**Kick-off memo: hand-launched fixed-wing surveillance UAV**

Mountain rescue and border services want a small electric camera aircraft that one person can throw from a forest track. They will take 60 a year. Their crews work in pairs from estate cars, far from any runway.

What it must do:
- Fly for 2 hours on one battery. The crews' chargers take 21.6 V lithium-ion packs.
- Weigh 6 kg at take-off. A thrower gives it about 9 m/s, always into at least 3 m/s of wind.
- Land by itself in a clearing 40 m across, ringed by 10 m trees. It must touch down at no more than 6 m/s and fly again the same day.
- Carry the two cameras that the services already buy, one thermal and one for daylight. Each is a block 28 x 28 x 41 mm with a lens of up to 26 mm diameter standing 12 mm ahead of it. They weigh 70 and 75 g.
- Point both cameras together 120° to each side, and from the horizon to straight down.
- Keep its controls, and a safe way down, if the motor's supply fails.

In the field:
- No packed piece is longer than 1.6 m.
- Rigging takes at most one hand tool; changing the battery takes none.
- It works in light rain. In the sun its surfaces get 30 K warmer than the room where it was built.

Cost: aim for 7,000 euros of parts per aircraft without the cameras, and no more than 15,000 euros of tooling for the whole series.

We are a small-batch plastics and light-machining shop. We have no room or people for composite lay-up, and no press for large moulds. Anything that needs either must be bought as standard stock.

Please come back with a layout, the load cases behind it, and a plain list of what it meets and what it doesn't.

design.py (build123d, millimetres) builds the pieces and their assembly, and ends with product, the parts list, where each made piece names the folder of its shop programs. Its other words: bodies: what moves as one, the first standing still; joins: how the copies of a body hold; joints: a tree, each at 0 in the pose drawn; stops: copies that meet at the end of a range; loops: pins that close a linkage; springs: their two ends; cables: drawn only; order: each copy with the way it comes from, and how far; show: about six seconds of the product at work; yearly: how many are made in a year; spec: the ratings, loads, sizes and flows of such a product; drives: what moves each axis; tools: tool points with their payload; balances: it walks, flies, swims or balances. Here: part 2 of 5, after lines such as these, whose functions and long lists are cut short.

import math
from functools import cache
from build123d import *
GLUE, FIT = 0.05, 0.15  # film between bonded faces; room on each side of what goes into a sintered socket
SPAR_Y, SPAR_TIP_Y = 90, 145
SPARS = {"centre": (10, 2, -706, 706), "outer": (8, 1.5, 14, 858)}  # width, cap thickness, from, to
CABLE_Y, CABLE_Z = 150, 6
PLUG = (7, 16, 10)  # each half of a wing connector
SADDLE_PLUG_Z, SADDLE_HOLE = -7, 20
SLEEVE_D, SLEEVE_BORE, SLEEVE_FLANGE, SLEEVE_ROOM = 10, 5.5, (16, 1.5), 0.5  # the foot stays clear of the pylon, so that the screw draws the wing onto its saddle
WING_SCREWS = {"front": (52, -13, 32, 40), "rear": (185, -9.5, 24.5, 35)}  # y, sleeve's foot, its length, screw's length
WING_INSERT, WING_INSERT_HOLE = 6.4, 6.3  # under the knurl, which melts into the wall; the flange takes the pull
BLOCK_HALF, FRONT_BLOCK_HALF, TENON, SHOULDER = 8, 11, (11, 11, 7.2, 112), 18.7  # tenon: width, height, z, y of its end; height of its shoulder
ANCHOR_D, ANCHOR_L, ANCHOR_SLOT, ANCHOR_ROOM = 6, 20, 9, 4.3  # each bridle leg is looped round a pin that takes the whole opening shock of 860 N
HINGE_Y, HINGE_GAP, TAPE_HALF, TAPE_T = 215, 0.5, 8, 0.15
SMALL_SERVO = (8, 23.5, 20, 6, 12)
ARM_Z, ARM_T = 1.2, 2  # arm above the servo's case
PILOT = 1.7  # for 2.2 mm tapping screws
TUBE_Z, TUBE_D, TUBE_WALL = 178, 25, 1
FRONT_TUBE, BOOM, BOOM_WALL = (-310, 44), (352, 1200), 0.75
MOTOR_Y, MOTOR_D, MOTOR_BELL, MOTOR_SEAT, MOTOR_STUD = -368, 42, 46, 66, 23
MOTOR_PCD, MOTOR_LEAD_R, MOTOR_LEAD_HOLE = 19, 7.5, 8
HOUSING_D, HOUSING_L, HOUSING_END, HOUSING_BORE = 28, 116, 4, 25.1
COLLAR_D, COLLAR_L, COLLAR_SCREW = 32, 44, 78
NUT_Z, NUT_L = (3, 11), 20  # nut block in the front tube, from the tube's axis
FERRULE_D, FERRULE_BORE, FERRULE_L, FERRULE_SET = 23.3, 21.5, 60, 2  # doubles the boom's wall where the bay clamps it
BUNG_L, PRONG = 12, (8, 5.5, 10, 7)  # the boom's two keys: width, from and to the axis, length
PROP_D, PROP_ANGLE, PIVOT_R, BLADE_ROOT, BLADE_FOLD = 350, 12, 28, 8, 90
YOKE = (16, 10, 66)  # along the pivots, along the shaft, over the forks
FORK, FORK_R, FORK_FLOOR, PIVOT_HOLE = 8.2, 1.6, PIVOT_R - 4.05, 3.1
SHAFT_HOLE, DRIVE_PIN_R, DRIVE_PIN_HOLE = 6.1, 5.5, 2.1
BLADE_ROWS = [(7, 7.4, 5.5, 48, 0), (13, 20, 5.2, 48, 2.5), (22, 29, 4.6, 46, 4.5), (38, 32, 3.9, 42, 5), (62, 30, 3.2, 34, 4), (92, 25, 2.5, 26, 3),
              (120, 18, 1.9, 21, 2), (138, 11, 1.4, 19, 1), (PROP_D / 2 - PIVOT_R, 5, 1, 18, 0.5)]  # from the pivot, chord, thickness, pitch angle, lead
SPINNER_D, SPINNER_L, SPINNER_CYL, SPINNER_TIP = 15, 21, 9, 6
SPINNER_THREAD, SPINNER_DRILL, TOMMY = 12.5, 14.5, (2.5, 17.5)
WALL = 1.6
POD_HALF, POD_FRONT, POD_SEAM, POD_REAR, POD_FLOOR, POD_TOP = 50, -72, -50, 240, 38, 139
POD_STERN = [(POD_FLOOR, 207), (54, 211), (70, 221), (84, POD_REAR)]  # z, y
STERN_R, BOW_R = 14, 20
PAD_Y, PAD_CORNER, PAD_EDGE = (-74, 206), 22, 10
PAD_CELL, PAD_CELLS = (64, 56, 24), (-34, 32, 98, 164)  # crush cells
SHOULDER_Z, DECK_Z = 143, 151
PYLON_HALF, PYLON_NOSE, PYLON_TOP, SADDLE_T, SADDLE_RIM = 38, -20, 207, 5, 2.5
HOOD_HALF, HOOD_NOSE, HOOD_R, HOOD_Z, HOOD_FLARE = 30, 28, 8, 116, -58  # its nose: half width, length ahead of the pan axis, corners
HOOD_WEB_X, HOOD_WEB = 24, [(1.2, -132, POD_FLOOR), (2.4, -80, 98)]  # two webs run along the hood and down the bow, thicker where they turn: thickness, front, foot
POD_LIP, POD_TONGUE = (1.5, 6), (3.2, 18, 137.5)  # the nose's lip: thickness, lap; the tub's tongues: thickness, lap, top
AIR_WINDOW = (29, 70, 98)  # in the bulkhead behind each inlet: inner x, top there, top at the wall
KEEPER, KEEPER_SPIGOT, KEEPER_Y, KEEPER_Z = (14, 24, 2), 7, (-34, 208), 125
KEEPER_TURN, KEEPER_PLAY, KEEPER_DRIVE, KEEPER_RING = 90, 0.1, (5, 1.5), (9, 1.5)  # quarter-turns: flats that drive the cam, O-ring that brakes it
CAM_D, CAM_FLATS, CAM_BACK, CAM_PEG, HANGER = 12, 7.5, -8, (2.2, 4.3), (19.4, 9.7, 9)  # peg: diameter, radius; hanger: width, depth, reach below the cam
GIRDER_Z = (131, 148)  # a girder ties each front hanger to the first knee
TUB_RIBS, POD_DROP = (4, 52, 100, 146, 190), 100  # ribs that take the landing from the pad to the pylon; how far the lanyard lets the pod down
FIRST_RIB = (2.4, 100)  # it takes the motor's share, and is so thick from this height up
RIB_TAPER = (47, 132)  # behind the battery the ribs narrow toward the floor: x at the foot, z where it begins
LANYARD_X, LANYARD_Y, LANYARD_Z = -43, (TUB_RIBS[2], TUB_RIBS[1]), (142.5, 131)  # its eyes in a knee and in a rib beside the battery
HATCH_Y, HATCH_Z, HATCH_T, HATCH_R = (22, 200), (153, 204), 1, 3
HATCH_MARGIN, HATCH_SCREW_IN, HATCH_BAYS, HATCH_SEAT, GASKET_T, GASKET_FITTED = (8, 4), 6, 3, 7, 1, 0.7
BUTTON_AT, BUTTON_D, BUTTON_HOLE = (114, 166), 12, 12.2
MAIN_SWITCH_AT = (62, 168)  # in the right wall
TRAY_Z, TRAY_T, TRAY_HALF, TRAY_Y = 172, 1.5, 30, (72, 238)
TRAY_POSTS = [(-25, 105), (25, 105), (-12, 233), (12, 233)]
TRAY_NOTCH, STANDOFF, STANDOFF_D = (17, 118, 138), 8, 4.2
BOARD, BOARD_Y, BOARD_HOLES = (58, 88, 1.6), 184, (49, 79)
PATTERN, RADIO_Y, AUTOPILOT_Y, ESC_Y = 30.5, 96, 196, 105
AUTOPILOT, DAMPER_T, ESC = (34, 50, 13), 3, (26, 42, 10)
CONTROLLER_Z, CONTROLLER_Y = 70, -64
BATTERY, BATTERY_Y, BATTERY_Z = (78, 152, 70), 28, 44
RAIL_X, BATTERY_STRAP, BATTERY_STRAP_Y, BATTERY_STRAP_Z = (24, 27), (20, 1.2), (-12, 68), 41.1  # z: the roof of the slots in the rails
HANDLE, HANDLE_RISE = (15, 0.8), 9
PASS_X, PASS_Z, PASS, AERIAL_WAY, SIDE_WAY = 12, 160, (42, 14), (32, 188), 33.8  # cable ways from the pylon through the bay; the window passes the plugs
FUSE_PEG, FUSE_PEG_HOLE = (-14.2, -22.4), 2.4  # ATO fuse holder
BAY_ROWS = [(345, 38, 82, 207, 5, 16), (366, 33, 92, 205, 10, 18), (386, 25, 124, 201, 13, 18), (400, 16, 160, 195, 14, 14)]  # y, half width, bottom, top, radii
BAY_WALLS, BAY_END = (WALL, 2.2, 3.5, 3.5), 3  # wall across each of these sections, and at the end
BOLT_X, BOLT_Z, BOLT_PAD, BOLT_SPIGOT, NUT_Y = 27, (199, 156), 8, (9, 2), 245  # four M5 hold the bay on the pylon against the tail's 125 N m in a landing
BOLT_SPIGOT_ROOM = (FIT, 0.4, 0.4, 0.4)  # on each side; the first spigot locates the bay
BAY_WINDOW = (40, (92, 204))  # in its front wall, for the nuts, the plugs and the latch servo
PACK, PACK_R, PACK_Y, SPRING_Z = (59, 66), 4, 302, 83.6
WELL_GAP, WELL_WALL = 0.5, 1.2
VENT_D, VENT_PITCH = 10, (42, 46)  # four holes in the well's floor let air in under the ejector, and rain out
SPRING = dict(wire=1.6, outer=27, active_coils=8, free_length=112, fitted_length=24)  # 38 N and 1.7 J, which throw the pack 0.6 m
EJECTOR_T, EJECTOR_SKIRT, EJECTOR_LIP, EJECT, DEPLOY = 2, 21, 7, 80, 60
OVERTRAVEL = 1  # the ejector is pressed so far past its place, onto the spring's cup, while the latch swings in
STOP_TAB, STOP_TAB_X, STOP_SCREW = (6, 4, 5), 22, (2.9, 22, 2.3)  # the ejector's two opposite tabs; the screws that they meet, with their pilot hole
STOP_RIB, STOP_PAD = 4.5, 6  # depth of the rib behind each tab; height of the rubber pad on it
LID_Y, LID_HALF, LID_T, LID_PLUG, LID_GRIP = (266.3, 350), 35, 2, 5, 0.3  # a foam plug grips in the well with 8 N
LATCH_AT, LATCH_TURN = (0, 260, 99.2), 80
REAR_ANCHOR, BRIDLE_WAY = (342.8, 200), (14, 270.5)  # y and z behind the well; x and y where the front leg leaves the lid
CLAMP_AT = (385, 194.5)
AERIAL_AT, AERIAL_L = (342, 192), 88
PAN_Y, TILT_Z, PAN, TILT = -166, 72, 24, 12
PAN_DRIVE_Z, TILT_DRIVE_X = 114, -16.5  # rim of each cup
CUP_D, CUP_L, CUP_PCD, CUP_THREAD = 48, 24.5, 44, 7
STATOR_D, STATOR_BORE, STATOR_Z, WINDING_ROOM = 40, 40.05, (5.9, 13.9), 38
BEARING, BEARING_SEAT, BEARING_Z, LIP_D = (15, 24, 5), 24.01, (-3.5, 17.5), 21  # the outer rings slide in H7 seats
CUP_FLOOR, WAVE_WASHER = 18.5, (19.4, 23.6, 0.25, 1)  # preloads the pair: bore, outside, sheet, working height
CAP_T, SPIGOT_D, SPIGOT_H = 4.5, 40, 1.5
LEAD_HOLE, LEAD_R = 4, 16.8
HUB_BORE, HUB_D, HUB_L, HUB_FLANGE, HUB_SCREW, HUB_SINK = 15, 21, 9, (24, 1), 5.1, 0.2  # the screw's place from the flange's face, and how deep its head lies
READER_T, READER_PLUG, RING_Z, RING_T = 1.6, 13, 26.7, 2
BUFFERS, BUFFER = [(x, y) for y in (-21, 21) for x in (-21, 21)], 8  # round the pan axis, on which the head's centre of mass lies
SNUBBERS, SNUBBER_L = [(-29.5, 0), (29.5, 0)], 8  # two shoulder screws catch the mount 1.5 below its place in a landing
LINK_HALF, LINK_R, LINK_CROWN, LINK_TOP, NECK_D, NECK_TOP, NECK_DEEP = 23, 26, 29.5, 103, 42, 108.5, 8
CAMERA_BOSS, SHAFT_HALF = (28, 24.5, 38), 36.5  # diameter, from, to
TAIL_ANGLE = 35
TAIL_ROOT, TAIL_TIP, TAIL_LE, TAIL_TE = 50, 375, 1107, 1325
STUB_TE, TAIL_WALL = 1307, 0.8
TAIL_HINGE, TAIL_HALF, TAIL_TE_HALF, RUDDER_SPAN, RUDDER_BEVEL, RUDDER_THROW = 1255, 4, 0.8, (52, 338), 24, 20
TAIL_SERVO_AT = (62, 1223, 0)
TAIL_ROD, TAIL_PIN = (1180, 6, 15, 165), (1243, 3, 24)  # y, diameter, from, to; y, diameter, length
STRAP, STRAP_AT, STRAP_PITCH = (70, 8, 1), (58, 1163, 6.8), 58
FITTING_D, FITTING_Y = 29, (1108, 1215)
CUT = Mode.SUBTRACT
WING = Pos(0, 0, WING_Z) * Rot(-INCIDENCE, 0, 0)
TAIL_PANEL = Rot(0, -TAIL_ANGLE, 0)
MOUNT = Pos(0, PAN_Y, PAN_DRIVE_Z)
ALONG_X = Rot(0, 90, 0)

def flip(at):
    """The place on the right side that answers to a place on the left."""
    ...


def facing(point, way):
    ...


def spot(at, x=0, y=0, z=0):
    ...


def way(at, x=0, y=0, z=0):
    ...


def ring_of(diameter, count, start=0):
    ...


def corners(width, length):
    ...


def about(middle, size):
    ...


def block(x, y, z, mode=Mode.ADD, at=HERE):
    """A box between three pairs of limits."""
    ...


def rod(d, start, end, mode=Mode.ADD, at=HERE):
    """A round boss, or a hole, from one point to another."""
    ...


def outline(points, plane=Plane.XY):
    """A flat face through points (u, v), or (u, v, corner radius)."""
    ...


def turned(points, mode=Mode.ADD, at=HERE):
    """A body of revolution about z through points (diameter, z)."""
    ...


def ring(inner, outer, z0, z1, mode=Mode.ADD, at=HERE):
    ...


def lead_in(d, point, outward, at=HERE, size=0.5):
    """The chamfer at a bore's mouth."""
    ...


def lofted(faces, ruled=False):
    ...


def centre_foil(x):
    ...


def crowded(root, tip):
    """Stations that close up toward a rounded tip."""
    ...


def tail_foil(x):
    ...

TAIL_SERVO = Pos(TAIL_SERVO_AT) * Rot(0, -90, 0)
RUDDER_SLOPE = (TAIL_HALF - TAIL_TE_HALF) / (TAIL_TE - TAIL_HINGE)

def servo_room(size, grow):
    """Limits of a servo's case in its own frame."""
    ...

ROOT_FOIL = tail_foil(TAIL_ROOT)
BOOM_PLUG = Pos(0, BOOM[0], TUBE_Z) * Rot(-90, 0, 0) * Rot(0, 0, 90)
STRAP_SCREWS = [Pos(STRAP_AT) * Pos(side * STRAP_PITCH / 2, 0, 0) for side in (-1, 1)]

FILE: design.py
@cache
def make_left_stabiliser():
    stations = crowded(TAIL_ROOT, TAIL_TIP)
    rod_y, rod_d, _, rod_end = TAIL_ROD
    pin_y, pin_d, pin_l = TAIL_PIN
    across, along, up = servo_room(SMALL_SERVO, FIT)
    root = TAIL_ROOT - TAIL_SERVO_AT[0]
    with BuildPart() as room:
        add(lofted([tail_foil(x).face(x - (x == TAIL_ROOT), TAIL_WALL + 0.02, TAIL_HINGE - 1.6) for x in stations[:12]]))
        block((40, rod_end + 3), about(rod_y, rod_d + 2.2), (-10, 10), CUT)
        block((rod_end, 300), about(rod_y + 20, 1), (-10, 10), CUT)  # shear web
        block((40, TAIL_ROOT + pin_l / 2 + 2), about(pin_y, pin_d + 3), (-10, 10), CUT)
        block((-10, 10), (along[0] - 1.2, along[1] + 1.2), (up[0] - 1.2, 1 - root), CUT, TAIL_SERVO)
        rod(6, (0, 0, 5), (0, 0, -20), CUT, STRAP_SCREWS[1])
    with BuildPart() as part:
        add(lofted([tail_foil(x).face(x) for x in stations]))
        block((40, RUDDER_SPAN[1] + 1), (TAIL_HINGE - HINGE_GAP, 1340), (-10, 10), CUT)
        add(room.part, mode=CUT)
        rod(7.6, (0, 0, 0), (0, 0, -1.5), at=STRAP_SCREWS[1])
        rod(PILOT, (0, 0, 1), (0, 0, -8), CUT, STRAP_SCREWS[1])
        rod(rod_d + 2 * FIT, (40, rod_y, 0), (rod_end + 5, rod_y, 0), CUT)
        rod(pin_d + 2 * FIT, (40, pin_y, 0), (TAIL_ROOT + pin_l, pin_y, 0), CUT)
        lead_in(rod_d + 2 * FIT, (TAIL_ROOT, rod_y, 0), (-1, 0, 0), size=0.3)
        block(across, along, (up[0], 2 - root), CUT, TAIL_SERVO)
        block((0, 10), (-6, 6), (0.5, 2 - root), CUT, TAIL_SERVO)  # slot for the servo's arm
    return part.part


def make_right_stabiliser():
    return mirror(make_left_stabiliser(), Plane.YZ)


def rudder_section(x, inset=0):
    te, bevel = tail_foil(x).te, math.tan(math.radians(RUDDER_BEVEL))
    face = lambda y, side: (y, side * (TAIL_HALF - RUDDER_SLOPE * (y - TAIL_HINGE) - inset))
    nose = TAIL_HINGE + HINGE_GAP
    return outline([face(nose + 1.6 * inset, 1), face(te - 14 * inset, 1), face(te - 14 * inset, -1), face(nose + 2 * TAIL_HALF * bevel + 0.7 * inset, -1)], Plane.YZ.offset(x))


@cache
def make_left_ruddervator():
    x0, x1 = RUDDER_SPAN
    with BuildPart() as part:
        loft([rudder_section(x0), rudder_section(x1)], ruled=True)
        loft([rudder_section(x0 - 1, TAIL_WALL), rudder_section(x1 + 1, TAIL_WALL)], ruled=True, mode=CUT)
    return part.part


def make_right_ruddervator():
    return mirror(make_left_ruddervator(), Plane.YZ)


def make_tail_fitting():
    """A sleeve on the boom with a hollow stub for each stabiliser."""
    rod_y, rod_d, rod_start, _ = TAIL_ROD
    pin_y, pin_d, pin_l = TAIL_PIN
    end, y0, y1 = TAIL_ROOT - GLUE, *FITTING_Y
    along_y = Rot(-90, 0, 0)
    with BuildPart() as room:
        extrude(ROOT_FOIL.face(3, 1, STUB_TE - 14), end - 4.5, (1, 0, 0))
        block((0, 60), about(rod_y, rod_d + 2.6), (-10, 10), CUT)
        block((TAIL_ROOT - pin_l / 2 - 1.5, 60), about(pin_y, pin_d + 3), (-10, 10), CUT)
        rod(6, (0, 0, 5), (0, 0, -20), CUT, STRAP_SCREWS[0])
        rod(FITTING_D - 0.4, (0, y0 - 5, 0), (0, BOOM[1] + 2, 0), CUT)
        block((0, 14), (y1 + 10, STUB_TE), (-10, 10), CUT)
    with BuildPart() as part:
        turned([(0, y0), (FITTING_D - 2, y0), (FITTING_D, y0 + 3), (FITTING_D, y1), (22, y1 + 45), (9, STUB_TE + 2), (0, STUB_TE + 2)], at=along_y)
        for at in (TAIL_PANEL, Rot(0, TAIL_ANGLE - 180, 0)):
            add(Solid.extrude(ROOT_FOIL.face(2, 0, STUB_TE), (end - 2, 0, 0)).moved(at))
        for stub, side in ((TAIL_PANEL, 1), (flip(TAIL_PANEL), -1)):
            add((room.part if side > 0 else room.part.mirror(Plane.YZ)).moved(stub), mode=CUT)
            seat = STRAP_SCREWS[0] if side > 0 else flip(STRAP_SCREWS[0])
            rod(7.6, (0, 0, 0), (0, 0, -1.5), at=stub * seat)
            rod(PILOT, (0, 0, 1), (0, 0, -8), CUT, stub * seat)
            rod(rod_d + 2 * FIT, (side * rod_start, rod_y, 0), (side * 60, rod_y, 0), CUT, stub)
            rod(pin_d + 2 * FIT, (side * (TAIL_ROOT - pin_l / 2), pin_y, 0), (side * 60, pin_y, 0), CUT, stub)
            block((side * 40, side * 60), about(TAIL_SERVO_AT[1] - 12, 11), about(0, 5), CUT, stub)  # passes the servo's plug, 8 x 2.7
            rod(7, (side * 40, STRAP_AT[1] - 20, 0), (side * 60, STRAP_AT[1] - 20, 0), CUT, stub)  # lets the powder out
        turned([(0, y0 - 5), (TUBE_D + 1, y0 - 5), (TUBE_D + 1, y0), (TUBE_D + 2 * FIT, y0 + 1), (TUBE_D + 2 * FIT, BOOM[1]), (23, BOOM[1]), (23, BOOM[1] + 2), (26.6, BOOM[1] + 4),
                (26.6, y1), (19.6, y1 + 45), (6.2, STUB_TE + 3), (0, STUB_TE + 3)], CUT, along_y)
    return part.part


def prongs(y, grow=0, mode=Mode.ADD):
    width, low, high, _ = PRONG
    for side in (-1, 1):
        block(about(0, width + 2 * grow), y, (TUBE_Z + side * (low - grow), TUBE_Z + side * (high + grow)), mode)


def make_boom_bung():
    """Carries the tail's plug; its two prongs key the boom against the ruddervators' 4 N m."""
    with BuildPart() as part:
        rod(TUBE_D - 2 * BOOM_WALL - 2 * FIT, (0, BOOM[0], TUBE_Z), (0, BOOM[0] + FERRULE_SET, TUBE_Z))
        rod(FERRULE_BORE - 2 * FIT, (0, BOOM[0], TUBE_Z), (0, BOOM[0] + BUNG_L, TUBE_Z))
        prongs((BOOM[0] - PRONG[3], BOOM[0]))
        chamfer(part.edges().group_by(Axis.Y)[0], 1)
        block(about(0, PLUG[0] + 2 * FIT), about(0, PLUG[1] + 2 * FIT), (0, BUNG_L), CUT, BOOM_PLUG)
    return part.part


def make_tail_strap():
    with BuildPart() as part:
        with BuildSketch():
            SlotOverall(*STRAP[:2])
            with GridLocations(STRAP_PITCH, 0, 2, 1):
                Circle(1.2, mode=CUT)
        extrude(amount=STRAP[2])
    return part.part


# ---------------------------------------------------------------- motor housing and propeller
MOTOR_SCREWS = ring_of(MOTOR_PCD, 4, 45)


def housing_profile():
    """Outside of the motor housing; z runs forward to the motor's face at 0."""
    collar = COLLAR_L - HOUSING_L
    return [(HOUSING_D - 1, 0), (HOUSING_D, -0.5), (HOUSING_D, collar + 2), (COLLAR_D, collar), (COLLAR_D, 1 - HOUSING_L), (COLLAR_D - 2, -HOUSING_L)]


def make_motor_housing():
    with BuildPart() as part:
        turned([(0, 0), *housing_profile(), (HOUSING_BORE + 1, -HOUSING_L), (HOUSING_BORE, 0.5 - HOUSING_L), (HOUSING_BORE, -HOUSING_END), (0, -HOUSING_END)])
        with Locations(*MOTOR_SCREWS):
            Hole(1.7, HOUSING_END + 1)
        with Locations((0, -MOTOR_LEAD_R)):
            Hole(MOTOR_LEAD_HOLE / 2, HOUSING_END + 1)
        rod(3.4, (0, 10, -COLLAR_SCREW), (0, 20, -COLLAR_SCREW), CUT)
    return part.part


NUT_AT = Pos(0, MOTOR_Y + COLLAR_SCREW, TUBE_Z)


def make_nut_block():
    """Bonded in the front tube; the collar screw clamps housing and tube to it."""
    with BuildPart() as part:
        rod(TUBE_D - 2 * TUBE_WALL - 2 * GLUE, (0, -NUT_L / 2, 0), (0, NUT_L / 2, 0))
        block((-20, 20), (-20, 20), (NUT_Z[0], 20), Mode.INTERSECT)
        rod(4, (0, 0, 0), (0, 0, 20), CUT)
    return part.part


def make_front_tube():
    with BuildPart() as part:
        for d, mode in ((TUBE_D, Mode.ADD), (TUBE_D - 2 * TUBE_WALL, CUT)):
            rod(d, (0, FRONT_TUBE[0], TUBE_Z), (0, FRONT_TUBE[1], TUBE_Z), mode)
        rod(3.2, (0, 0, 0), (0, 0, 20), CUT, NUT_AT)
    return part.part


def yoke_outline():
    """Corners (x, z, radius) of the yoke with its two forks."""
    w, _, length = YOKE
    half = [(w / 2, length / 2, 1.5), (FORK / 2, length / 2, 0.5), (FORK / 2, FORK_FLOOR, FORK_R), (-FORK / 2, FORK_FLOOR, FORK_R), (-FORK / 2, length / 2, 0.5), (-w / 2, length / 2, 1.5)]
    return half + [(-x, -z, r) for x, z, r in half]


def make_yoke():
    with BuildPart() as part:
        extrude(outline(yoke_outline(), Plane.XZ), YOKE[1] / 2, both=True)
        rod(SHAFT_HOLE, (0, -10, 0), (0, 10, 0), CUT)
        rod(DRIVE_PIN_HOLE, (0, -10, DRIVE_PIN_R), (0, 10, DRIVE_PIN_R), CUT)
        for z in (-PIVOT_R, PIVOT_R):
            rod(PIVOT_HOLE, (-10, 0, z), (10, 0, z), CUT)
    return part.part


def spinner_profile():
    return [(SPINNER_TIP - 2, SPINNER_L), (SPINNER_TIP, SPINNER_L - 0.6), (SPINNER_D - 3, SPINNER_L - 6), (SPINNER_D, SPINNER_CYL), (SPINNER_D, 0.4), (SPINNER_D - 0.8, 0)]


def make_spinner():
    with BuildPart() as part:
        turned([(0, SPINNER_L), *spinner_profile(), (6, 0), (6, SPINNER_THREAD), (5, SPINNER_THREAD), (5, SPINNER_DRILL), (0, SPINNER_DRILL)])
        rod(TOMMY[0], (-10, 0, TOMMY[1]), (10, 0, TOMMY[1]), CUT)
    return part.part


def blade_section(z, chord, thick, angle, lead):
    """A section bulged on both sides, with a round nose and a thin trailing edge."""
    shares = [(k / 6) ** 2 for k in range(7)]
    bulge = lambda u: 2.6 * math.sqrt(u) * (1 - u) * (thick - 0.15)
    face, rear = ([(chord * (u - 0.5), side * (share * bulge(u) + 0.2 * u), 0) for u in shares] for side, share in ((-1, 0.65), (1, 0.35)))
    line = face[::-1] + rear[1:]
    edges = [Edge.make_spline([Vector(p) for p in line], parameters=list(range(len(line)))), Edge.make_line(line[-1], line[0])]
    return Face(Wire(edges)).moved(Pos(0, -lead, z) * Rot(0, 0, angle))


def make_blade():
    """Pivot along x at the origin; the square heel stops it open, the shank's back stops it folded."""
    r = BLADE_ROOT / 2
    with BuildPart() as part:
        extrude(outline([(-r, -r), (r, -r, r - 0.1), (r, 8), (-r, 8)], Plane.YZ), r, both=True)
        chamfer([e for face in (part.faces().sort_by(Axis.X)[k] for k in (0, -1)) for e in face.edges()], 1.1)
        add(lofted([blade_section(*row) for row in BLADE_ROWS]))
        rod(PIVOT_HOLE, (-10, 0, 0), (10, 0, 0), CUT)
    return part.part


# ---------------------------------------------------------------- pylon
HATCH_POSTS = [HATCH_Y[0] + HATCH_SCREW_IN + (HATCH_Y[1] - HATCH_Y[0] - 2 * HATCH_SCREW_IN) * k / HATCH_BAYS for k in range(HATCH_BAYS + 1)]
HATCH_SCREWS = [(y, z) for y in HATCH_POSTS for z in (HATCH_Z[0] + HATCH_SCREW_IN, HATCH_Z[1] - HATCH_SCREW_IN)]
HATCH_X = PYLON_HALF + GASKET_FITTED
KEEPERS = [Pos(side * POD_HALF, y, KEEPER_Z) * Rot(0, 0, 90 - 90 * side) * ALONG_X for y in KEEPER_Y for side in (1, -1)]  # own z outward, own x down
BOLTS = [(side * BOLT_X, z) for z in BOLT_Z for side in (1, -1)]
RIB_X = BATTERY[0] / 2 + 0.3
BOARD_STANDOFFS = [(x, BOARD_Y + y) for x, y in corners(*BOARD_HOLES)]
RADIO_STANDOFFS = [(x, RADIO_Y + y) for x, y in corners(PATTERN, PATTERN)]


def box_corners(u, v, r):
    return [(u[0], v[0], r), (u[1], v[0], r), (u[1], v[1], r), (u[0], v[1], r)]


def hatch_openings():
    along, up = HATCH_MARGIN
    return [box_corners((y0 + along, y1 - along), (HATCH_Z[0] + up, HATCH_Z[1] - up), HATCH_R) for y0, y1 in zip(HATCH_POSTS, HATCH_POSTS[1:])]


def pylon_plan(z, inset=0):
    half, centre, rear = PYLON_HALF - inset, PYLON_NOSE + PYLON_HALF, POD_REAR - inset
    sides = Wire.make_polygon([(half, centre, z), (half, rear, z), (-half, rear, z), (-half, centre, z)], close=False)
    return Face(Wire([*sides.edges(), Edge.make_three_point_arc((-half, centre, z), (0, centre - half, z), (half, centre, z))]))


def pod_plan(z, rear, inset=0, front=POD_SEAM + GLUE):
    half, r = POD_HALF - inset, STERN_R - inset
    return outline([(-half, front), (half, front), (half, rear, r), (-half, rear, r)], Plane.XY.offset(z))


def deck_section(inset=0):
    half, top, foot = POD_HALF - inset, PYLON_HALF - inset / 3, POD_TOP + 0.1 - inset
    side = [(half, foot), (half, SHOULDER_Z - inset / 2), (top, DECK_Z - inset)]
    return outline(side + [(-x, z) for x, z in side[::-1]], Plane.XZ)


def bolt_lug(x, z, y, gusset, mode=Mode.ADD):
    """A pad round a bolt, tied to the side wall and, at the top, to the roof by gussets that run on to y = gusset."""
    side = math.copysign(1, x)
    inner, low = x - 7 * side, z - 7
    block((inner, side * (PYLON_HALF - 1)), y, (low, z + 7), mode)
    if gusset:
        extrude(outline([(inner, y[1]), (side * (PYLON_HALF - 1), y[1]), (side * (PYLON_HALF - 1), gusset)], Plane.XY.offset(low)), WALL, (0, 0, 1), mode=mode)
        extrude(outline([(y[1], low), (y[1], z + 7), (gusset, z + 7)], Plane.YZ.offset(inner)), WALL, (side, 0, 0), mode=mode)


def keyhole(at):
    """A hanger's pocket: the cam passes its slot end-on, and its peg runs in a quarter circle."""
    peg, radius = CAM_PEG
    floor, width = CAM_BACK - 0.3, peg + 0.4
    rod(CAM_D + 0.4, (0, 0, 0), (0, 0, floor), CUT, at)
    half, reach = CAM_FLATS / 2 + 0.25, HANGER[2]
    slot = [(0, -half), (reach - 1, -half), (reach + 0.5, -half - 1.5), (reach + 0.5, half + 1.5), (reach - 1, half), (0, half)]
    extrude(outline(slot).moved(at), -floor, way(at, z=-1), mode=CUT)
    with BuildSketch(Plane(at)) as track:
        SlotArc(Edge.make_circle(radius, Plane.XY, 0, KEEPER_TURN), width)
        with Locations((radius, 0)):
            Rectangle(reach, width, align=(Align.MIN, Align.CENTER))
    extrude(track.sketch, HANGER[1] + 0.1, way(at, z=-1), mode=CUT)


def make_pylon():
    """Carries the wing, the front tube and the avionics; its deck closes the pod."""
    rim, lip = POD_TOP + 0.1, POD_HALF - WALL - 0.2
    hanger_width, hanger_depth, hanger_reach = HANGER
    hanger_y, knee_y, (girder_foot, girder_top) = KEEPER_Y[0] + hanger_width / 2, TUB_RIBS[0], GIRDER_Z
    girder = [(hanger_y, girder_foot), (knee_y - 2, rim), (knee_y, rim), (knee_y, girder_top), (hanger_y, girder_top)]
    with BuildPart() as room:
        extrude(deck_section(WALL), 300, both=True)
        extrude(pod_plan(POD_TOP - 5, POD_REAR - WALL, WALL, POD_SEAM - 5), 30, (0, 0, 1), mode=Mode.INTERSECT)
        extrude(pylon_plan(POD_TOP - 1, WALL), PYLON_TOP - 2 - POD_TOP + 1, (0, 0, 1))
        for side in (-1, 1):  # knees that stand on the tub's ribs, and the hangers' roots
            knee = [(POD_HALF, rim), (RIB_X, rim), (PYLON_HALF - 5, DECK_Z - 2), (PYLON_HALF - 1, HATCH_Z[0] + HATCH_MARGIN[1]), (POD_HALF, DECK_Z)]
            for y in TUB_RIBS:
                extrude(outline([(side * x, z) for x, z in knee], Plane.XZ.offset(-y)), WALL / 2, both=True, mode=CUT)
            for y in KEEPER_Y:
                block((side * (POD_HALF - hanger_depth), side * POD_HALF), about(y, hanger_width), (rim, DECK_Z), CUT)
            block((side * (lip - 1.2), side * POD_HALF), KEEPER_Y, (rim, DECK_Z), CUT)
    with BuildPart() as part:
        extrude(deck_section(), 300, both=True)
        extrude(pod_plan(POD_TOP, POD_REAR, 0, POD_SEAM + 0.3), 30, (0, 0, 1), mode=Mode.INTERSECT)
        extrude(pylon_plan(rim), PYLON_TOP - rim, (0, 0, 1))
        add(room.part, mode=CUT)
        # socket for the front tube, with its bulkhead and the web above it
        rod(TUBE_D + 5, (0, PYLON_NOSE + 1, TUBE_Z), (0, FRONT_TUBE[1] + 2, TUBE_Z))
        block(about(0, 2 * PYLON_HALF - 2), (31, 33), (TUBE_Z - 14, PYLON_TOP - 1))
        block((-1.5, 1.5), (PYLON_NOSE + 1, FRONT_TUBE[1] + 2), (TUBE_Z + 14, PYLON_TOP - 1))
        # wing seats and connector
        for (y, foot, *_), (thick, deep) in zip(WING_SCREWS.values(), ((5, 24), (3, 14))):
            seat, low = foot - SLEEVE_ROOM, PYLON_TOP - deep - spot(WING, 0, y)[2]
            block(about(0, 2 * PYLON_HALF - 2), about(y, thick), (PYLON_TOP - deep, PYLON_TOP - 1))
            rod(SLEEVE_D + 5, (0, y, seat + 2), (0, y, low), at=WING)
            turned([(0, foot + 6), (SLEEVE_D + 3 * FIT, foot + 6), (SLEEVE_D + 3 * FIT, seat), (WING_INSERT_HOLE, seat), (WING_INSERT_HOLE, seat - 8), (8.6, seat - 8), (8.6, low - 1), (0, low - 1)], CUT, WING * Pos(0, y, 0))
        rod(TUBE_D + 2 * FIT, (0, PYLON_NOSE - 5, TUBE_Z), (0, FRONT_TUBE[1], TUBE_Z), CUT)
        turned([(0, -4), (TUBE_D, -4), (TUBE_D + 1.6, 0), (0, 0)], CUT, facing((0, PYLON_NOSE, TUBE_Z), (0, -1, 0)))  # lead-in
        rod(TUBE_D - 4, (0, 0, TUBE_Z), (0, FRONT_TUBE[1] + 2, TUBE_Z), CUT)
        block(about(0, PLUG[0] + 3), about(CABLE_Y, PLUG[1] + 3), (SADDLE_PLUG_Z - 2, SADDLE_PLUG_Z - PLUG[2]), at=WING)
        block(about(0, PLUG[0] + 2 * FIT), about(CABLE_Y, PLUG[1] + 2 * FIT), (0, -20), CUT, WING)
        # posts for the tray
        for x, y in TRAY_POSTS:
            rod(8, (x, y, TRAY_Z + TRAY_T), (x, y, PYLON_TOP - 1))
            rod(4, (x, y, TRAY_Z), (x, y, TRAY_Z + TRAY_T + 7), CUT)
        # side hatch and main switch
        for opening in hatch_openings():
            extrude(outline(opening, Plane.YZ.offset(PYLON_HALF - WALL - 0.5)), 4, (1, 0, 0), mode=CUT)
        for y, z in HATCH_SCREWS:
            rod(8, (PYLON_HALF - 6, y, z), (PYLON_HALF - 1, y, z))
            rod(HATCH_SEAT, (PYLON_HALF - 1, y, z), (HATCH_X, y, z))  # sets the gasket's squeeze
            rod(4, (PYLON_HALF - 7, y, z), (PYLON_HALF + 1, y, z), CUT)
        rod(BUTTON_D + 2 * FIT, (-PYLON_HALF - 1, *MAIN_SWITCH_AT), (3 - PYLON_HALF, *MAIN_SWITCH_AT), CUT)
        # hangers for the pod with their girders, and a lip that holds the tub's rim in line
        for at in KEEPERS:
            block((hanger_reach, KEEPER_Z - rim - 1), about(0, hanger_width), (lip - POD_HALF, -hanger_depth), at=at)
            block((hanger_reach, -CAM_D / 2), about(0, hanger_width), (-hanger_depth, -hanger_depth - WALL), at=at)  # keeps the cam from wedging the prongs apart
            keyhole(at)
        for side in (-1, 1):
            extrude(outline(girder, Plane.YZ.offset(side * (POD_HALF - hanger_depth))), WALL, (side, 0, 0))
            section = [(side * x, z) for x, z in ((lip, rim + 1), (lip, rim - 3), (lip - 0.5, rim - 4), (lip - 1.2, rim - 4), (lip - 1.2, rim + 1))]
            for y0, y1 in zip((hanger_y, *TUB_RIBS), TUB_RIBS):
                extrude(outline(section, Plane.XZ.offset(-y0 - 2)), y1 - y0 - 4, (0, 1, 0))
        rod(3, (LANYARD_X, LANYARD_Y[0] - 2, LANYARD_Z[0]), (LANYARD_X, LANYARD_Y[0] + 2, LANYARD_Z[0]), CUT)
        # lugs for the bay, with holes for the driver in the rear rib
        for (x, z), play in zip(BOLTS, BOLT_SPIGOT_ROOM):
            bolt_lug(x, z, (POD_REAR - 1, POD_REAR - BOLT_PAD), POD_REAR - 32 if z == BOLT_Z[0] else None)
            rod(5.5, (x, POD_REAR - BOLT_PAD, z), (x, POD_REAR, z), CUT)
            rod(BOLT_SPIGOT[0] + 2 * play, (x, POD_REAR - BOLT_SPIGOT[1] - 0.3, z), (x, POD_REAR, z), CUT)
            rod(7, (x, WING_SCREWS["rear"][0] - 2, z), (x, WING_SCREWS["rear"][0] + 2, z), CUT)
        extrude(outline(box_corners(about(0, PASS[0]), about(PASS_Z, PASS[1]), 3), Plane.XZ.offset(-POD_REAR)), 3, both=True, mode=CUT)
        rod(4, (AERIAL_WAY[0], POD_REAR - 3, AERIAL_WAY[1]), (AERIAL_WAY[0], POD_REAR + 1, AERIAL_WAY[1]), CUT)
    return part.part


def make_saddle():
    """A frame that follows the wing's underside; the spar bears on its cross bar."""
    with BuildPart() as room:
        extrude(pylon_plan(PYLON_TOP, SADDLE_RIM), SADDLE_T, (0, 0, 1))
        block((-40, 40), (PYLON_NOSE, 20), (PYLON_TOP + SADDLE_T - 1.6, 220), CUT)  # closed ahead of the wing
        block((-40, 40), about(SPAR_Y, SPARS["centre"][0]), (200, 220), CUT)
        for y, *_ in WING_SCREWS.values():
            block((-40, 40), about(y, 3), (200, 220), CUT)
            rod(2 * BLOCK_HALF + 2, (0, y, 200), (0, y, 220), CUT)
    with BuildPart() as part:
        extrude(pylon_plan(PYLON_TOP), SADDLE_T, (0, 0, 1))
        add(room.part, mode=CUT)
        add(Solid.extrude(centre_foil(0).face(-40), (80, 0, 0)).moved(WING * Pos(0, 0, -GLUE)), mode=CUT)
        for y, *_ in WING_SCREWS.values():
            rod(SLEEVE_D + 3 * FIT, (0, y, -20), (0, y, 0), CUT, WING)
    return part.part


def make_side_hatch():
    with BuildPart() as part:
        with BuildSketch():
            add(outline(box_corners(HATCH_Y, HATCH_Z, HATCH_R)))
            with Locations(*HATCH_SCREWS):
                Circle(1.7, mode=CUT)
            with Locations(BUTTON_AT):
                Circle(BUTTON_HOLE / 2, mode=CUT)
        extrude(amount=HATCH_T)
    return part.part


def make_hatch_gasket():
    with BuildPart() as part:
        with BuildSketch():
            add(outline(box_corners(HATCH_Y, HATCH_Z, HATCH_R)))
            for opening in hatch_openings():
                add(outline(opening), mode=CUT)
            with Locations(*HATCH_SCREWS):
                Circle(HATCH_SEAT / 2 + 0.2, mode=CUT)
        extrude(amount=GASKET_T)
    return part.part


def tray_outline():
    x, y0, y1 = TRAY_NOTCH
    side = [(TRAY_HALF, TRAY_Y[0], 3), (TRAY_HALF, y0, 2), (x, y0, 4), (x, y1, 4), (TRAY_HALF, y1, 2), (TRAY_HALF, TRAY_Y[1], 3)]
    return side + [(-u, v, r) for u, v, r in side[::-1]]


TRAY_WINDOWS = [box_corners((-11, 11), y, 4) for y in ((132, 164), about(AUTOPILOT_Y, 36))]


def make_avionics_tray():  # also the speed controller's heat sink
    with BuildPart() as part:
        with BuildSketch():
            add(outline(tray_outline()))
            add([outline(window) for window in TRAY_WINDOWS], mode=CUT)
            with Locations(*TRAY_POSTS):
                Circle(1.7, mode=CUT)
            with Locations(*BOARD_STANDOFFS, *RADIO_STANDOFFS):
                Circle(STANDOFF_D / 2, mode=CUT)
        extrude(amount=TRAY_T)
    return part.part


def make_power_board():
    with BuildPart() as part:
        with BuildSketch():
            RectangleRounded(*BOARD[:2], 2)
            with Locations(*corners(*BOARD_HOLES)):
                Circle(1.6, mode=CUT)
            with Locations(FUSE_PEG):
                Circle(FUSE_PEG_HOLE / 2, mode=CUT)
        extrude(amount=BOARD[2])
    return part.part


def foam_pad(width, length, thickness, radius=2):
    with BuildPart() as part:
        with BuildSketch():
            RectangleRounded(width, length, radius)
        extrude(amount=thickness)
    return part.part


def make_autopilot_damper():
    return foam_pad(*AUTOPILOT[:2], DAMPER_T)


# ---------------------------------------------------------------- pod
CONTROLLER = Pos(0, CONTROLLER_Y, CONTROLLER_Z) * Rot(-90, 0, 0)
LAP_X = POD_HALF - WALL - FIT  # bonded faces of the nose's lip and the tub's tongues
HOOD_TAPER = (POD_HALF - HOOD_HALF) / (HOOD_FLARE - PAN_Y + HOOD_NOSE)


def make_pod_tub():
    length = BATTERY[1]
    floor, stern = POD_FLOOR + WALL, POD_STERN[-1][0]
    (thick, lap, top), foot = POD_TONGUE, HOOD_Z + WALL + FIT
    root, front, tip = POD_SEAM + POD_LIP[1], POD_SEAM + GLUE, POD_SEAM - lap
    taper = [(RIB_X, floor), (RIB_TAPER[0], floor), (RIB_X, RIB_TAPER[1])]
    tongue = [(LAP_X - thick, root), (POD_HALF - 1, root), (POD_HALF - 1, front), (LAP_X, front), (LAP_X, HOOD_FLARE), (LAP_X - HOOD_TAPER * (HOOD_FLARE - tip), tip), (LAP_X - thick, tip)]
    with BuildPart() as part:
        loft([pod_plan(z, y) for z, y in POD_STERN])
        extrude(pod_plan(stern, POD_REAR), POD_TOP - stern, (0, 0, 1))
        loft([pod_plan(z + WALL, y - WALL, WALL, POD_SEAM - 5) for z, y in POD_STERN], mode=CUT)
        extrude(pod_plan(stern + WALL, POD_REAR - WALL, WALL, POD_SEAM - 5), POD_TOP, (0, 0, 1), mode=CUT)
        for at in KEEPERS:
            rod(KEEPER_SPIGOT + 3 * FIT, (0, 0, 1), (0, 0, -3), CUT, at)
        for side in (-1, 1):  # tongues that are bonded along the hood's sides, and take its pull in a landing
            extrude(outline([(side * x, y) for x, y in tongue], Plane.XY.offset(foot)), top - foot, (0, 0, 1))
        # battery cradle with slots for its straps, ribs and air outlets
        block((-30, 30), about(BATTERY_Y + length / 2 + 1.3, 2), (floor - 0.5, BATTERY_Z + 8))
        for side in (-1, 1):
            rail = (side * RAIL_X[0], side * RAIL_X[1])
            block(rail, (POD_SEAM + 7, BATTERY_Y + length / 2 + 1), (floor - 0.5, BATTERY_Z))
            block(rail, about(BATTERY_Y, HANDLE[0] + 1), (BATTERY_Z - HANDLE[1] - 0.2, BATTERY_Z), CUT)
            for y in BATTERY_STRAP_Y:
                block(rail, about(y, BATTERY_STRAP[0] + 1), (floor, BATTERY_STRAP_Z), CUT)
            for y in TUB_RIBS:
                block((side * RIB_X, side * (POD_HALF - 1)), about(y, WALL), (floor - 0.5, POD_TOP))
                if y > BATTERY_Y + length / 2:
                    extrude(outline([(side * x, z) for x, z in taper], Plane.XZ.offset(-y)), WALL, both=True, mode=CUT)
            block((side * RIB_X, side * (POD_HALF - 1)), about(TUB_RIBS[0], FIRST_RIB[0]), (FIRST_RIB[1], POD_TOP))
            for slot in (6, 18):
                block(about(side * slot, 4), (200, 235), (48, 68), CUT)
        rod(3, (LANYARD_X, LANYARD_Y[1] - 2, LANYARD_Z[1]), (LANYARD_X, LANYARD_Y[1] + 2, LANYARD_Z[1]), CUT)
    return part.part


def hood_plan(z, inset=0, rear=POD_SEAM):
    half = POD_HALF - inset
    side = [(HOOD_HALF - inset, PAN_Y - HOOD_NOSE + inset, max(HOOD_R - inset, 4)), (half, HOOD_FLARE), (half, rear)]
    return outline(side + [(-x, *rest) for x, *rest in side[::-1]], Plane.XY.offset(z))


def bow_plan(z, inset=0, rear=POD_SEAM):
    half, front, r = POD_HALF - inset, POD_FRONT + inset, BOW_R - inset
    return outline([(-half, front, r), (half, front, r), (half, rear), (-half, rear)], Plane.XY.offset(z))

def make_pod_nose():
    """The pod's front wall, and the hood that the camera head hangs from."""
    chamfer_in, past, floor = POD_HALF - PYLON_HALF, POD_SEAM + 1, POD_FLOOR + WALL
    floor_z, roof_z = HOOD_Z - PAN_DRIVE_Z, DECK_Z - PAN_DRIVE_Z
    (lip, lap), (tongue, _, tongue_top), (window_x, window_low, window_high) = POD_LIP, POD_TONGUE, AIR_WINDOW
    sill, shelf, through = floor + WALL, HOOD_Z + WALL, (POD_SEAM - WALL, past)
    with BuildPart() as room:
        extrude(bow_plan(floor, WALL, past), HOOD_Z - POD_FLOOR + 1, (0, 0, 1))
        extrude(hood_plan(HOOD_Z + WALL, WALL, past), SHOULDER_Z - HOOD_Z - 1.5 * WALL, (0, 0, 1))
        loft([hood_plan(SHOULDER_Z - WALL / 2, WALL, past), hood_plan(DECK_Z - WALL, chamfer_in + WALL / 3, past)], ruled=True)
        # webs, shelves and a bulkhead close each corner of the bow to a post, which carries the hood in a landing
        block((-POD_HALF, POD_HALF), (POD_SEAM - WALL, past), (POD_FLOOR, DECK_Z), CUT)
        for side in (-1, 1):
            for thick, y, z in HOOD_WEB:
                block((side * HOOD_WEB_X, side * (HOOD_WEB_X + thick)), (y, past), (z, DECK_Z), CUT)
            block((side * HOOD_WEB_X, side * POD_HALF), (POD_FRONT, past), (HOOD_Z, shelf), CUT)
        # posts for the buffers and snubbers, tied to the hood's sides
        for x, y in BUFFERS:
            rod(8, (x, y, BUFFER), (x, y, BUFFER + 10), CUT, MOUNT)
            block((x, math.copysign(POD_HALF, x)), about(y, WALL), (floor_z, roof_z), CUT, MOUNT)
        for x, y in SNUBBERS:
            rod(8, (x, y, floor_z), (x, y, floor_z + 10), CUT, MOUNT)
            block((x, math.copysign(POD_HALF, x)), about(y, 6), (floor_z, floor_z + 10), CUT, MOUNT)
    with BuildPart() as part:
        extrude(bow_plan(POD_FLOOR), HOOD_Z - POD_FLOOR, (0, 0, 1))
        extrude(hood_plan(HOOD_Z), SHOULDER_Z - HOOD_Z, (0, 0, 1))
        loft([hood_plan(SHOULDER_Z), hood_plan(DECK_Z, chamfer_in)], ruled=True)
        add(room.part, mode=CUT)
        for side in (-1, 1):  # air inlets
            block(about(side * 40, 3), (POD_FRONT - 1, POD_FRONT + 9), (94, HOOD_Z - 3), CUT)
        # lip that is bonded into the tub; openings in the bulkhead for the controller, the air and the tub's tongues
        block(about(0, 2 * LAP_X), (POD_SEAM, POD_SEAM + lap), (floor + FIT, shelf))
        block(about(0, 2 * (LAP_X - lip)), (POD_SEAM, POD_SEAM + lap), (sill, shelf), CUT)
        block(about(0, 2 * HOOD_WEB_X), through, (sill, DECK_Z - WALL), CUT)
        window = [(window_x, sill), (LAP_X - lip, sill), (LAP_X - lip, window_high), (window_x, window_low)]
        for side in (-1, 1):
            block((side * HOOD_WEB_X, side * window_x), (POD_SEAM, BATTERY_Y - BATTERY[1] / 2 - 0.3), (sill, BATTERY_Z + 10))  # battery's front stop
            extrude(outline([(side * x, z) for x, z in window], Plane.XZ.offset(-POD_SEAM)), WALL, (0, -1, 0), mode=CUT)
            block((side * (LAP_X - tongue - FIT), side * (LAP_X + FIT)), through, (shelf, tongue_top + FIT), CUT)
        # room for the pan drive and its buffers; posts for the controller
        rod(CUP_D + 2.8, (0, PAN_Y, HOOD_Z - 1), (0, PAN_Y, HOOD_Z + 3), CUT)
        for x, y in SNUBBERS:
            rod(4, (x, y, 0), (x, y, floor_z + 8), CUT, MOUNT)
        for x, y in BUFFERS:
            rod(4, (x, y, 0), (x, y, BUFFER + 8), CUT, MOUNT)
            rod(BUFFER + 2.4, (x, y, 0), (x, y, BUFFER), CUT, MOUNT)
        for x, y in corners(PATTERN, PATTERN):
            rod(8, (x, y, 0), (x, y, POD_FRONT - CONTROLLER_Y + 1), at=CONTROLLER)
            rod(4, (x, y, 1), (x, y, -6), CUT, CONTROLLER)
    return part.part


def make_belly_pad():
    """Firm closed-cell EVA foam; it gives 25 in a landing at 5.3 m/s."""
    with BuildPart() as part:
        extrude(outline(box_corners((-POD_HALF, POD_HALF), PAD_Y, PAD_CORNER)), POD_FLOOR, (0, 0, 1))
        fillet(part.edges().group_by(Axis.Z)[0], PAD_EDGE)
        with BuildSketch(Plane.XY.offset(POD_FLOOR)):
            with Locations(*((0, y) for y in PAD_CELLS)):
                RectangleRounded(*PAD_CELL[:2], PAD_EDGE)
        extrude(amount=-PAD_CELL[2], mode=CUT)
    return part.part


CAM_FACE = -WALL - KEEPER_PLAY


def flatted(d, flats, z, mode=Mode.ADD):
    """A round with two flats, which face along x."""
    with BuildSketch(Plane.XY.offset(z[0])) as section:
        Circle(d / 2)
        Rectangle(flats, d + 1, mode=Mode.INTERSECT)
    extrude(section.sketch, z[1] - z[0], mode=mode)


def make_pod_keeper():
    """A captive quarter-turn, worked by hand; it is locked when it stands upright."""
    (width, height, thickness), (flats, deep), (bore, cord) = KEEPER, KEEPER_DRIVE, KEEPER_RING
    with BuildPart() as part:
        with BuildSketch(Plane.XY.offset(KEEPER_PLAY)):
            RectangleRounded(height, width, 2)
        extrude(amount=thickness)
        chamfer(part.edges().group_by(Axis.Z)[-1], 0.6)
        ring(bore - 0.6, bore + 2 * cord + 0.4, 0, 0.8 * cord, CUT)
        rod(KEEPER_SPIGOT, (0, 0, KEEPER_PLAY), (0, 0, CAM_FACE))
        flatted(KEEPER_SPIGOT, flats, (CAM_FACE, CAM_FACE - deep))
        with Locations((0, 0, KEEPER_PLAY + thickness)):
            CounterSinkHole(1.7, 3.4, counter_sink_angle=90)
    return part.part


def make_keeper_cam():
    (flats, deep), (peg, radius) = KEEPER_DRIVE, CAM_PEG
    with BuildPart() as part:
        flatted(CAM_D, CAM_FLATS, (CAM_FACE, CAM_BACK))
        flatted(KEEPER_SPIGOT + 2 * FIT, flats + 2 * FIT, (CAM_FACE, CAM_FACE - deep), CUT)
        rod(peg, (0, radius, CAM_BACK), (0, radius, -HANGER[1]))
        rod(3.4, (0, 0, 0), (0, 0, CAM_BACK), CUT)
        rod(4, (0, 0, CAM_BACK + 4), (0, 0, CAM_BACK), CUT)
    return part.part


# ---------------------------------------------------------------- parachute bay
LATCH_SERVO = Pos(LATCH_AT) * Rot(0, 0, 90) * Rot(180, 0, 0)  # its arm is below its case, and points aft
LATCH_Z = (LATCH_AT[2] - ARM_Z - ARM_T, LATCH_AT[2] - ARM_Z)
EJECTOR_Z = SPRING_Z + SPRING["fitted_length"]
WELL = [Pos(0, PACK_Y, 0) * Rot(0, 0, turn) for turn in (0, 180)]  # one frame for each stop tab
STOP_TAB_Z = EJECTOR_Z - EJECTOR_SKIRT + STOP_TAB[2]
STOP_SCREW_AT = (PACK[1] / 2 + STOP_TAB[1] - 0.8, STOP_TAB_Z + STOP_PAD + EJECT + STOP_SCREW[0] / 2)
STOP_SCREW_X = PYLON_HALF - 2.5


def bay_section(y, half, z0, z1, upper, lower, inset=0):
    half, z0, z1 = half - inset, z0 + inset, z1 - inset
    upper, lower = upper - inset, lower - inset
    return outline([(-half, z0, lower), (half, z0, lower), (half, z1, upper), (-half, z1, upper)], Plane.XZ.offset(-y))


def pack_plan(z, grow=0):
    """The pack's outline, about its own axis."""
    return outline(box_corners(about(0, PACK[0] + 2 * grow), about(0, PACK[1] + 2 * grow), PACK_R + grow), Plane.XY.offset(z))


def well(grow, z, mode=Mode.ADD):
    """The well with the grooves for the ejector's tabs."""
    extrude(pack_plan(z[0], grow).moved(WELL[0]), z[1] - z[0], (0, 0, 1), mode=mode)
    for at in WELL:
        block(about(STOP_TAB_X, STOP_TAB[0] + 2 * grow), (0, PACK[1] / 2 + STOP_TAB[1] + grow), z, mode, at)


def make_parachute_bay():
    """The fuselage behind the pylon: a smooth well for the pack with a cable duct on each side, the bridle's rear anchor, and the clamp that holds the boom."""
    front, (start, *size), end = POD_REAR + GLUE, BAY_ROWS[0], BAY_ROWS[-1][0]
    (well_front, well_rear), (anchor_y, anchor_z), reach = about(PACK_Y, PACK[1] + 2 * WELL_GAP), REAR_ANCHOR, ANCHOR_D / 2 + ANCHOR_ROOM
    across, along, up = servo_room(SMALL_SERVO, FIT)
    with BuildPart() as walls:
        well(WELL_GAP + WELL_WALL, (70, 210))
        for y in (well_front + 6, well_rear - 6):  # ties to the sides, below the cables
            block((-40, 40), about(y, WELL_WALL), (70, 165))
        for at in WELL:
            rod(7, (STOP_SCREW_X - STOP_SCREW[1] - 1, *STOP_SCREW_AT), (40, *STOP_SCREW_AT), at=at)
        block((-ANCHOR_L / 2 - 2, ANCHOR_L / 2 + 2), (PACK_Y, BOOM[0]), (anchor_z - reach - 2, 210))  # cheeks for the anchor
        block((across[0] - 1.5, well_front - LATCH_AT[1]), (along[0] - 1.5, along[1] + 1.5), (-14, 1.5), at=LATCH_SERVO)  # holds the servo, and backs its arm at the well
        well(WELL_GAP, (60, 220), CUT)
    with BuildPart() as room:
        extrude(bay_section(front + WALL, *size, WALL), start - front - WALL, (0, 1, 0))
        loft([bay_section(*row, wall) for row, wall in zip(BAY_ROWS, BAY_WALLS)])
        block((-40, 40), (end - BAY_END, end), (70, 210), CUT)  # end wall
        rod(TUBE_D + 5, (0, BOOM[0] - 2, TUBE_Z), (0, end, TUBE_Z), CUT)
        block((-40, 40), (BOOM[0] - 2, BOOM[0]), (TUBE_Z - 22, 210), CUT)  # bulkhead
        block((-1, 1), (BOOM[0] - 2, end), (TUBE_Z - 45, 210), CUT)  # keel
        block(about(0, PLUG[1] + 4), (BOOM[0] - PLUG[2], BOOM[0]), about(TUBE_Z, TUBE_D + 2), CUT)  # holds the tail's socket
        block((-40, 40), (CLAMP_AT[0] - 7, end), (TUBE_Z + 6, 210), CUT)  # clamp lugs
        add(walls.part, mode=CUT)
        ring(SPRING["outer"] + 2, SPRING["outer"] + 4.4, 70, EJECTOR_Z - OVERTRAVEL, CUT, WELL[0])
        for x, z in BOLTS:
            bolt_lug(x, z, (front, NUT_Y + 8), NUT_Y + 24 if z == BOLT_Z[0] else None, CUT)
    with BuildPart() as part:
        extrude(bay_section(front, *size), start - front, (0, 1, 0))
        loft([bay_section(*row) for row in BAY_ROWS])
        add(room.part, mode=CUT)
        well(WELL_GAP, (PYLON_TOP - 20, PYLON_TOP + 1), CUT)
        for x, y in corners(*VENT_PITCH):
            rod(VENT_D, (x, y, 70), (x, y, SPRING_Z + 1), CUT, WELL[0])
        # latch and the ejector's stops
        block((-10, across[1]), along, (up[0], 0), CUT, LATCH_SERVO)
        block((-15, 4), (LATCH_AT[1] - 10, well_front + 1), (LATCH_Z[0] - 0.5, LATCH_Z[1] + 0.1), CUT)
        block(about(0, 7), (LATCH_AT[1] - 10, LATCH_AT[1] + 3.5), (LATCH_Z[0], LATCH_AT[2]), CUT)
        for at in WELL:
            rod(STOP_SCREW[2], (STOP_SCREW_X - STOP_SCREW[1] - 2, *STOP_SCREW_AT), (40, *STOP_SCREW_AT), CUT, at)
            rod(5.8, (STOP_SCREW_X, *STOP_SCREW_AT), (40, *STOP_SCREW_AT), CUT, at)
        # pocket for the bridle's rear leg, with a ramp for the cord
        pocket = [(well_rear - 1, anchor_z - reach), (anchor_y + reach, anchor_z - reach, 5), (anchor_y + reach, PYLON_TOP - 3), (anchor_y + reach + 6, PYLON_TOP), (well_rear - 1, PYLON_TOP + 1)]
        extrude(outline(pocket, Plane.YZ), ANCHOR_SLOT / 2, both=True, mode=CUT)
        rod(ANCHOR_D + 2 * FIT, (-40, *REAR_ANCHOR), (ANCHOR_L / 2, *REAR_ANCHOR), CUT)
        # boom's socket, slit and clamp screw
        rod(TUBE_D + 2 * FIT, (0, BOOM[0], TUBE_Z), (0, end + 1, TUBE_Z), CUT)
        lead_in(TUBE_D + 2 * FIT, (0, end, TUBE_Z), (0, 1, 0))
        block(about(0, PLUG[0] + 2 * FIT), about(0, PLUG[1] + 2 * FIT), (-PLUG[2] - 1, 1), CUT, BOOM_PLUG)
        prongs((BOOM[0] - PLUG[2] - 1, BOOM[0] + 1), 0.2, CUT)
        block((-1.2, 1.2), (BOOM[0] + 12, end + 1), (TUBE_Z, 215), CUT)
        rod(3.4, (-30, *CLAMP_AT), (30, *CLAMP_AT), CUT)
        rod(6.2, (7, *CLAMP_AT), (30, *CLAMP_AT), CUT)
        rod(4, (-4, *CLAMP_AT), (-30, *CLAMP_AT), CUT)
        rod(6, (-8, *CLAMP_AT), (-30, *CLAMP_AT), CUT)
        rod(6 + 2 * FIT, (32, *AERIAL_AT), (40, *AERIAL_AT), CUT)
        # joint with the pylon: spigots, bolt holes, and slots that keep the nuts from turning
        extrude(outline(box_corners(about(0, BAY_WINDOW[0]), BAY_WINDOW[1], 3), Plane.XZ.offset(-front)), 3, both=True, mode=CUT)
        for x, z in BOLTS:
            turned([(0, 0), (BOLT_SPIGOT[0], 0), (BOLT_SPIGOT[0], BOLT_SPIGOT[1] - 0.5), (BOLT_SPIGOT[0] - 1, BOLT_SPIGOT[1]), (0, BOLT_SPIGOT[1])], at=facing((x, front, z), (0, -1, 0)))
            rod(5.5, (x, front - 3, z), (x, NUT_Y + 9, z), CUT)
            block((x - math.copysign(8, x), x + math.copysign(4.8, x)), (NUT_Y, NUT_Y + 5), about(z, 8 + 2 * FIT), CUT)
            block((x - math.copysign(8, x), x + math.copysign(5 + FIT, x)), (NUT_Y - 1, NUT_Y + 2 * FIT), about(z, 10 + 2 * FIT), CUT)  # wider step for the nut's washer
        rod(4, (AERIAL_WAY[0], front - 1, AERIAL_WAY[1]), (AERIAL_WAY[0], front + 3, AERIAL_WAY[1]), CUT)
    return part.part


def make_parachute_lid():
    """A loose cap: the pack knocks it off, and it stays on the bag by a tether."""
    with BuildPart() as part:
        extrude(outline(box_corners((-LID_HALF, LID_HALF), LID_Y, 3), Plane.XY.offset(PYLON_TOP)), LID_T, (0, 0, 1))
        chamfer(part.edges().group_by(Axis.Z)[-1], 0.8)
        block(about(BRIDLE_WAY[0], 4), (LID_Y[0], BRIDLE_WAY[1] + 2), (PYLON_TOP, PYLON_TOP + LID_T), CUT)
        block((-1.5, 1.5), about(PACK_Y, 7), (PYLON_TOP - 4, PYLON_TOP))  # eye for the tether
        rod(2.2, (-2, PACK_Y, PYLON_TOP - 1.6), (2, PACK_Y, PYLON_TOP - 1.6), CUT)
    return part.part


def make_lid_plug():
    with BuildPart() as part:
        extrude(pack_plan(0, WELL_GAP + LID_GRIP), LID_PLUG, (0, 0, 1))
        rod(14, (0, 0, 0), (0, 0, LID_PLUG), CUT)
        block(about(BRIDLE_WAY[0], 4), (-PACK[1], BRIDLE_WAY[1] + 2 - PACK_Y), (0, LID_PLUG), CUT)
    return part.part


def make_ejector():
    """A piston whose lip cups the pack; the latch arm lies in the window of its skirt, so the pack is stored without load."""
    (width, deep, high), front = STOP_TAB, -PACK[1] / 2
    with BuildPart() as part:
        extrude(pack_plan(-EJECTOR_SKIRT), EJECTOR_SKIRT + EJECTOR_T + EJECTOR_LIP, (0, 0, 1))
        with BuildSketch(Plane.XY.offset(-EJECTOR_SKIRT)):
            add(pack_plan(0, -WELL_WALL))
            with PolarLocations(0, 2), Locations((STOP_TAB_X - width / 2, -front - STOP_RIB)):
                Rectangle(PACK[0] / 2, STOP_RIB, align=Align.MIN, mode=CUT)  # a rib ties each tab into the skirt's corner
        extrude(amount=EJECTOR_SKIRT, mode=CUT)
        extrude(pack_plan(EJECTOR_T, -WELL_WALL), EJECTOR_LIP, (0, 0, 1), mode=CUT)
        ring(SPRING["outer"] - 7, SPRING["outer"] - 4.6, -8, 0)
        for turn in (0, 180):
            block(about(STOP_TAB_X, width), (-front - 1, deep - front), (-EJECTOR_SKIRT, high - EJECTOR_SKIRT), at=Rot(0, 0, turn))
        block((-20, 10), (front, front + 3), (-EJECTOR_SKIRT, 0))
        block((-15, 4), (front - 1, front + 4), (LATCH_Z[0] - GLUE - EJECTOR_Z, LATCH_Z[1] + 2 * OVERTRAVEL - EJECTOR_Z), CUT)
    return part.part


def make_ejector_pad():
    """Bonded on a tab and to the skirt; it meets the stop screw."""
    width, deep, _ = STOP_TAB
    with BuildPart() as part:
        with BuildSketch():
            Rectangle(width, STOP_PAD, align=(Align.CENTER, Align.MIN))
        extrude(amount=deep)
    return part.part


def make_ejector_spring():
    with BuildPart() as part:
        ring(SPRING["outer"] - 2 * SPRING["wire"], SPRING["outer"], 0, SPRING["fitted_length"])
    return part.part


# ---------------------------------------------------------------- gimbal
# Both axes have the same drive
CUP_SCREWS = ring_of(CUP_PCD, 4, 45)
LEAD_AT = (0, LEAD_R)
PAN_HUB_Z = NECK_TOP + 0.5 - HUB_L
PAN_SHAFT = (PAN_HUB_Z - PAN_DRIVE_Z, RING_Z + RING_T)
TILT_SHAFT = (-SHAFT_HALF - TILT_DRIVE_X, SHAFT_HALF - TILT_DRIVE_X)
PAN_HUB, TILT_HUB = Pos(0, 0, PAN_HUB_Z - TILT_Z), Pos(SHAFT_HALF, 0, 0) * Rot(0, -90, 0)  # in the link and in a camera shell


def cup_bore():
    """The cup's inside, from the rim to the lip."""
    seat, floor, lip = BEARING_SEAT, CUP_FLOOR, BEARING_Z[1] + BEARING[2] + WAVE_WASHER[3]
    return [(STATOR_BORE + 0.6, 0), (STATOR_BORE, 0.3), (STATOR_BORE, STATOR_Z[1]), (WINDING_ROOM, STATOR_Z[1]), (WINDING_ROOM, floor), (seat + 0.6, floor), (seat, floor + 0.3),
            (seat, lip), (LIP_D, lip), (LIP_D, CUP_L)]


def make_drive_cup():
    with BuildPart() as part:
        turned([*cup_bore(), (CUP_D - 1, CUP_L), (CUP_D, CUP_L - 0.5), (CUP_D, 0.3), (CUP_D - 0.6, 0)])
        for x, y in CUP_SCREWS:
            rod(2, (x, y, 0), (x, y, CUP_THREAD), CUT)
            rod(1.6, (x, y, 0), (x, y, CUP_THREAD + 1.5), CUT)
        rod(LEAD_HOLE, (*LEAD_AT, STATOR_Z[1]), (*LEAD_AT, CUP_L + 1), CUT)
    return part.part


def cap_bore():
    seat = BEARING_SEAT
    return [(seat + 0.6, SPIGOT_H), (seat, SPIGOT_H - 0.3), (seat, BEARING_Z[0]), (LIP_D, BEARING_Z[0]), (LIP_D, -CAP_T)]


def cap_outside():
    return [(SPIGOT_D - 0.6, SPIGOT_H), (SPIGOT_D, SPIGOT_H - 0.3), (SPIGOT_D, 0), (CUP_D - 0.6, 0), (CUP_D, -0.3), (CUP_D, -CAP_T)]


def make_drive_cap():
    with BuildPart() as part:
        turned(cap_outside() + cap_bore()[::-1])
        with Locations(*CUP_SCREWS):
            Hole(1.2, CAP_T + 1)
    return part.part


MOUNT_BORES, SNUBBER_HOLE = [(CUP_SCREWS, 2.4, 4.3, 2.2), (BUFFERS, 3.4, 6.2, 1.8)], 5.5  # places, hole, counterbore, its depth
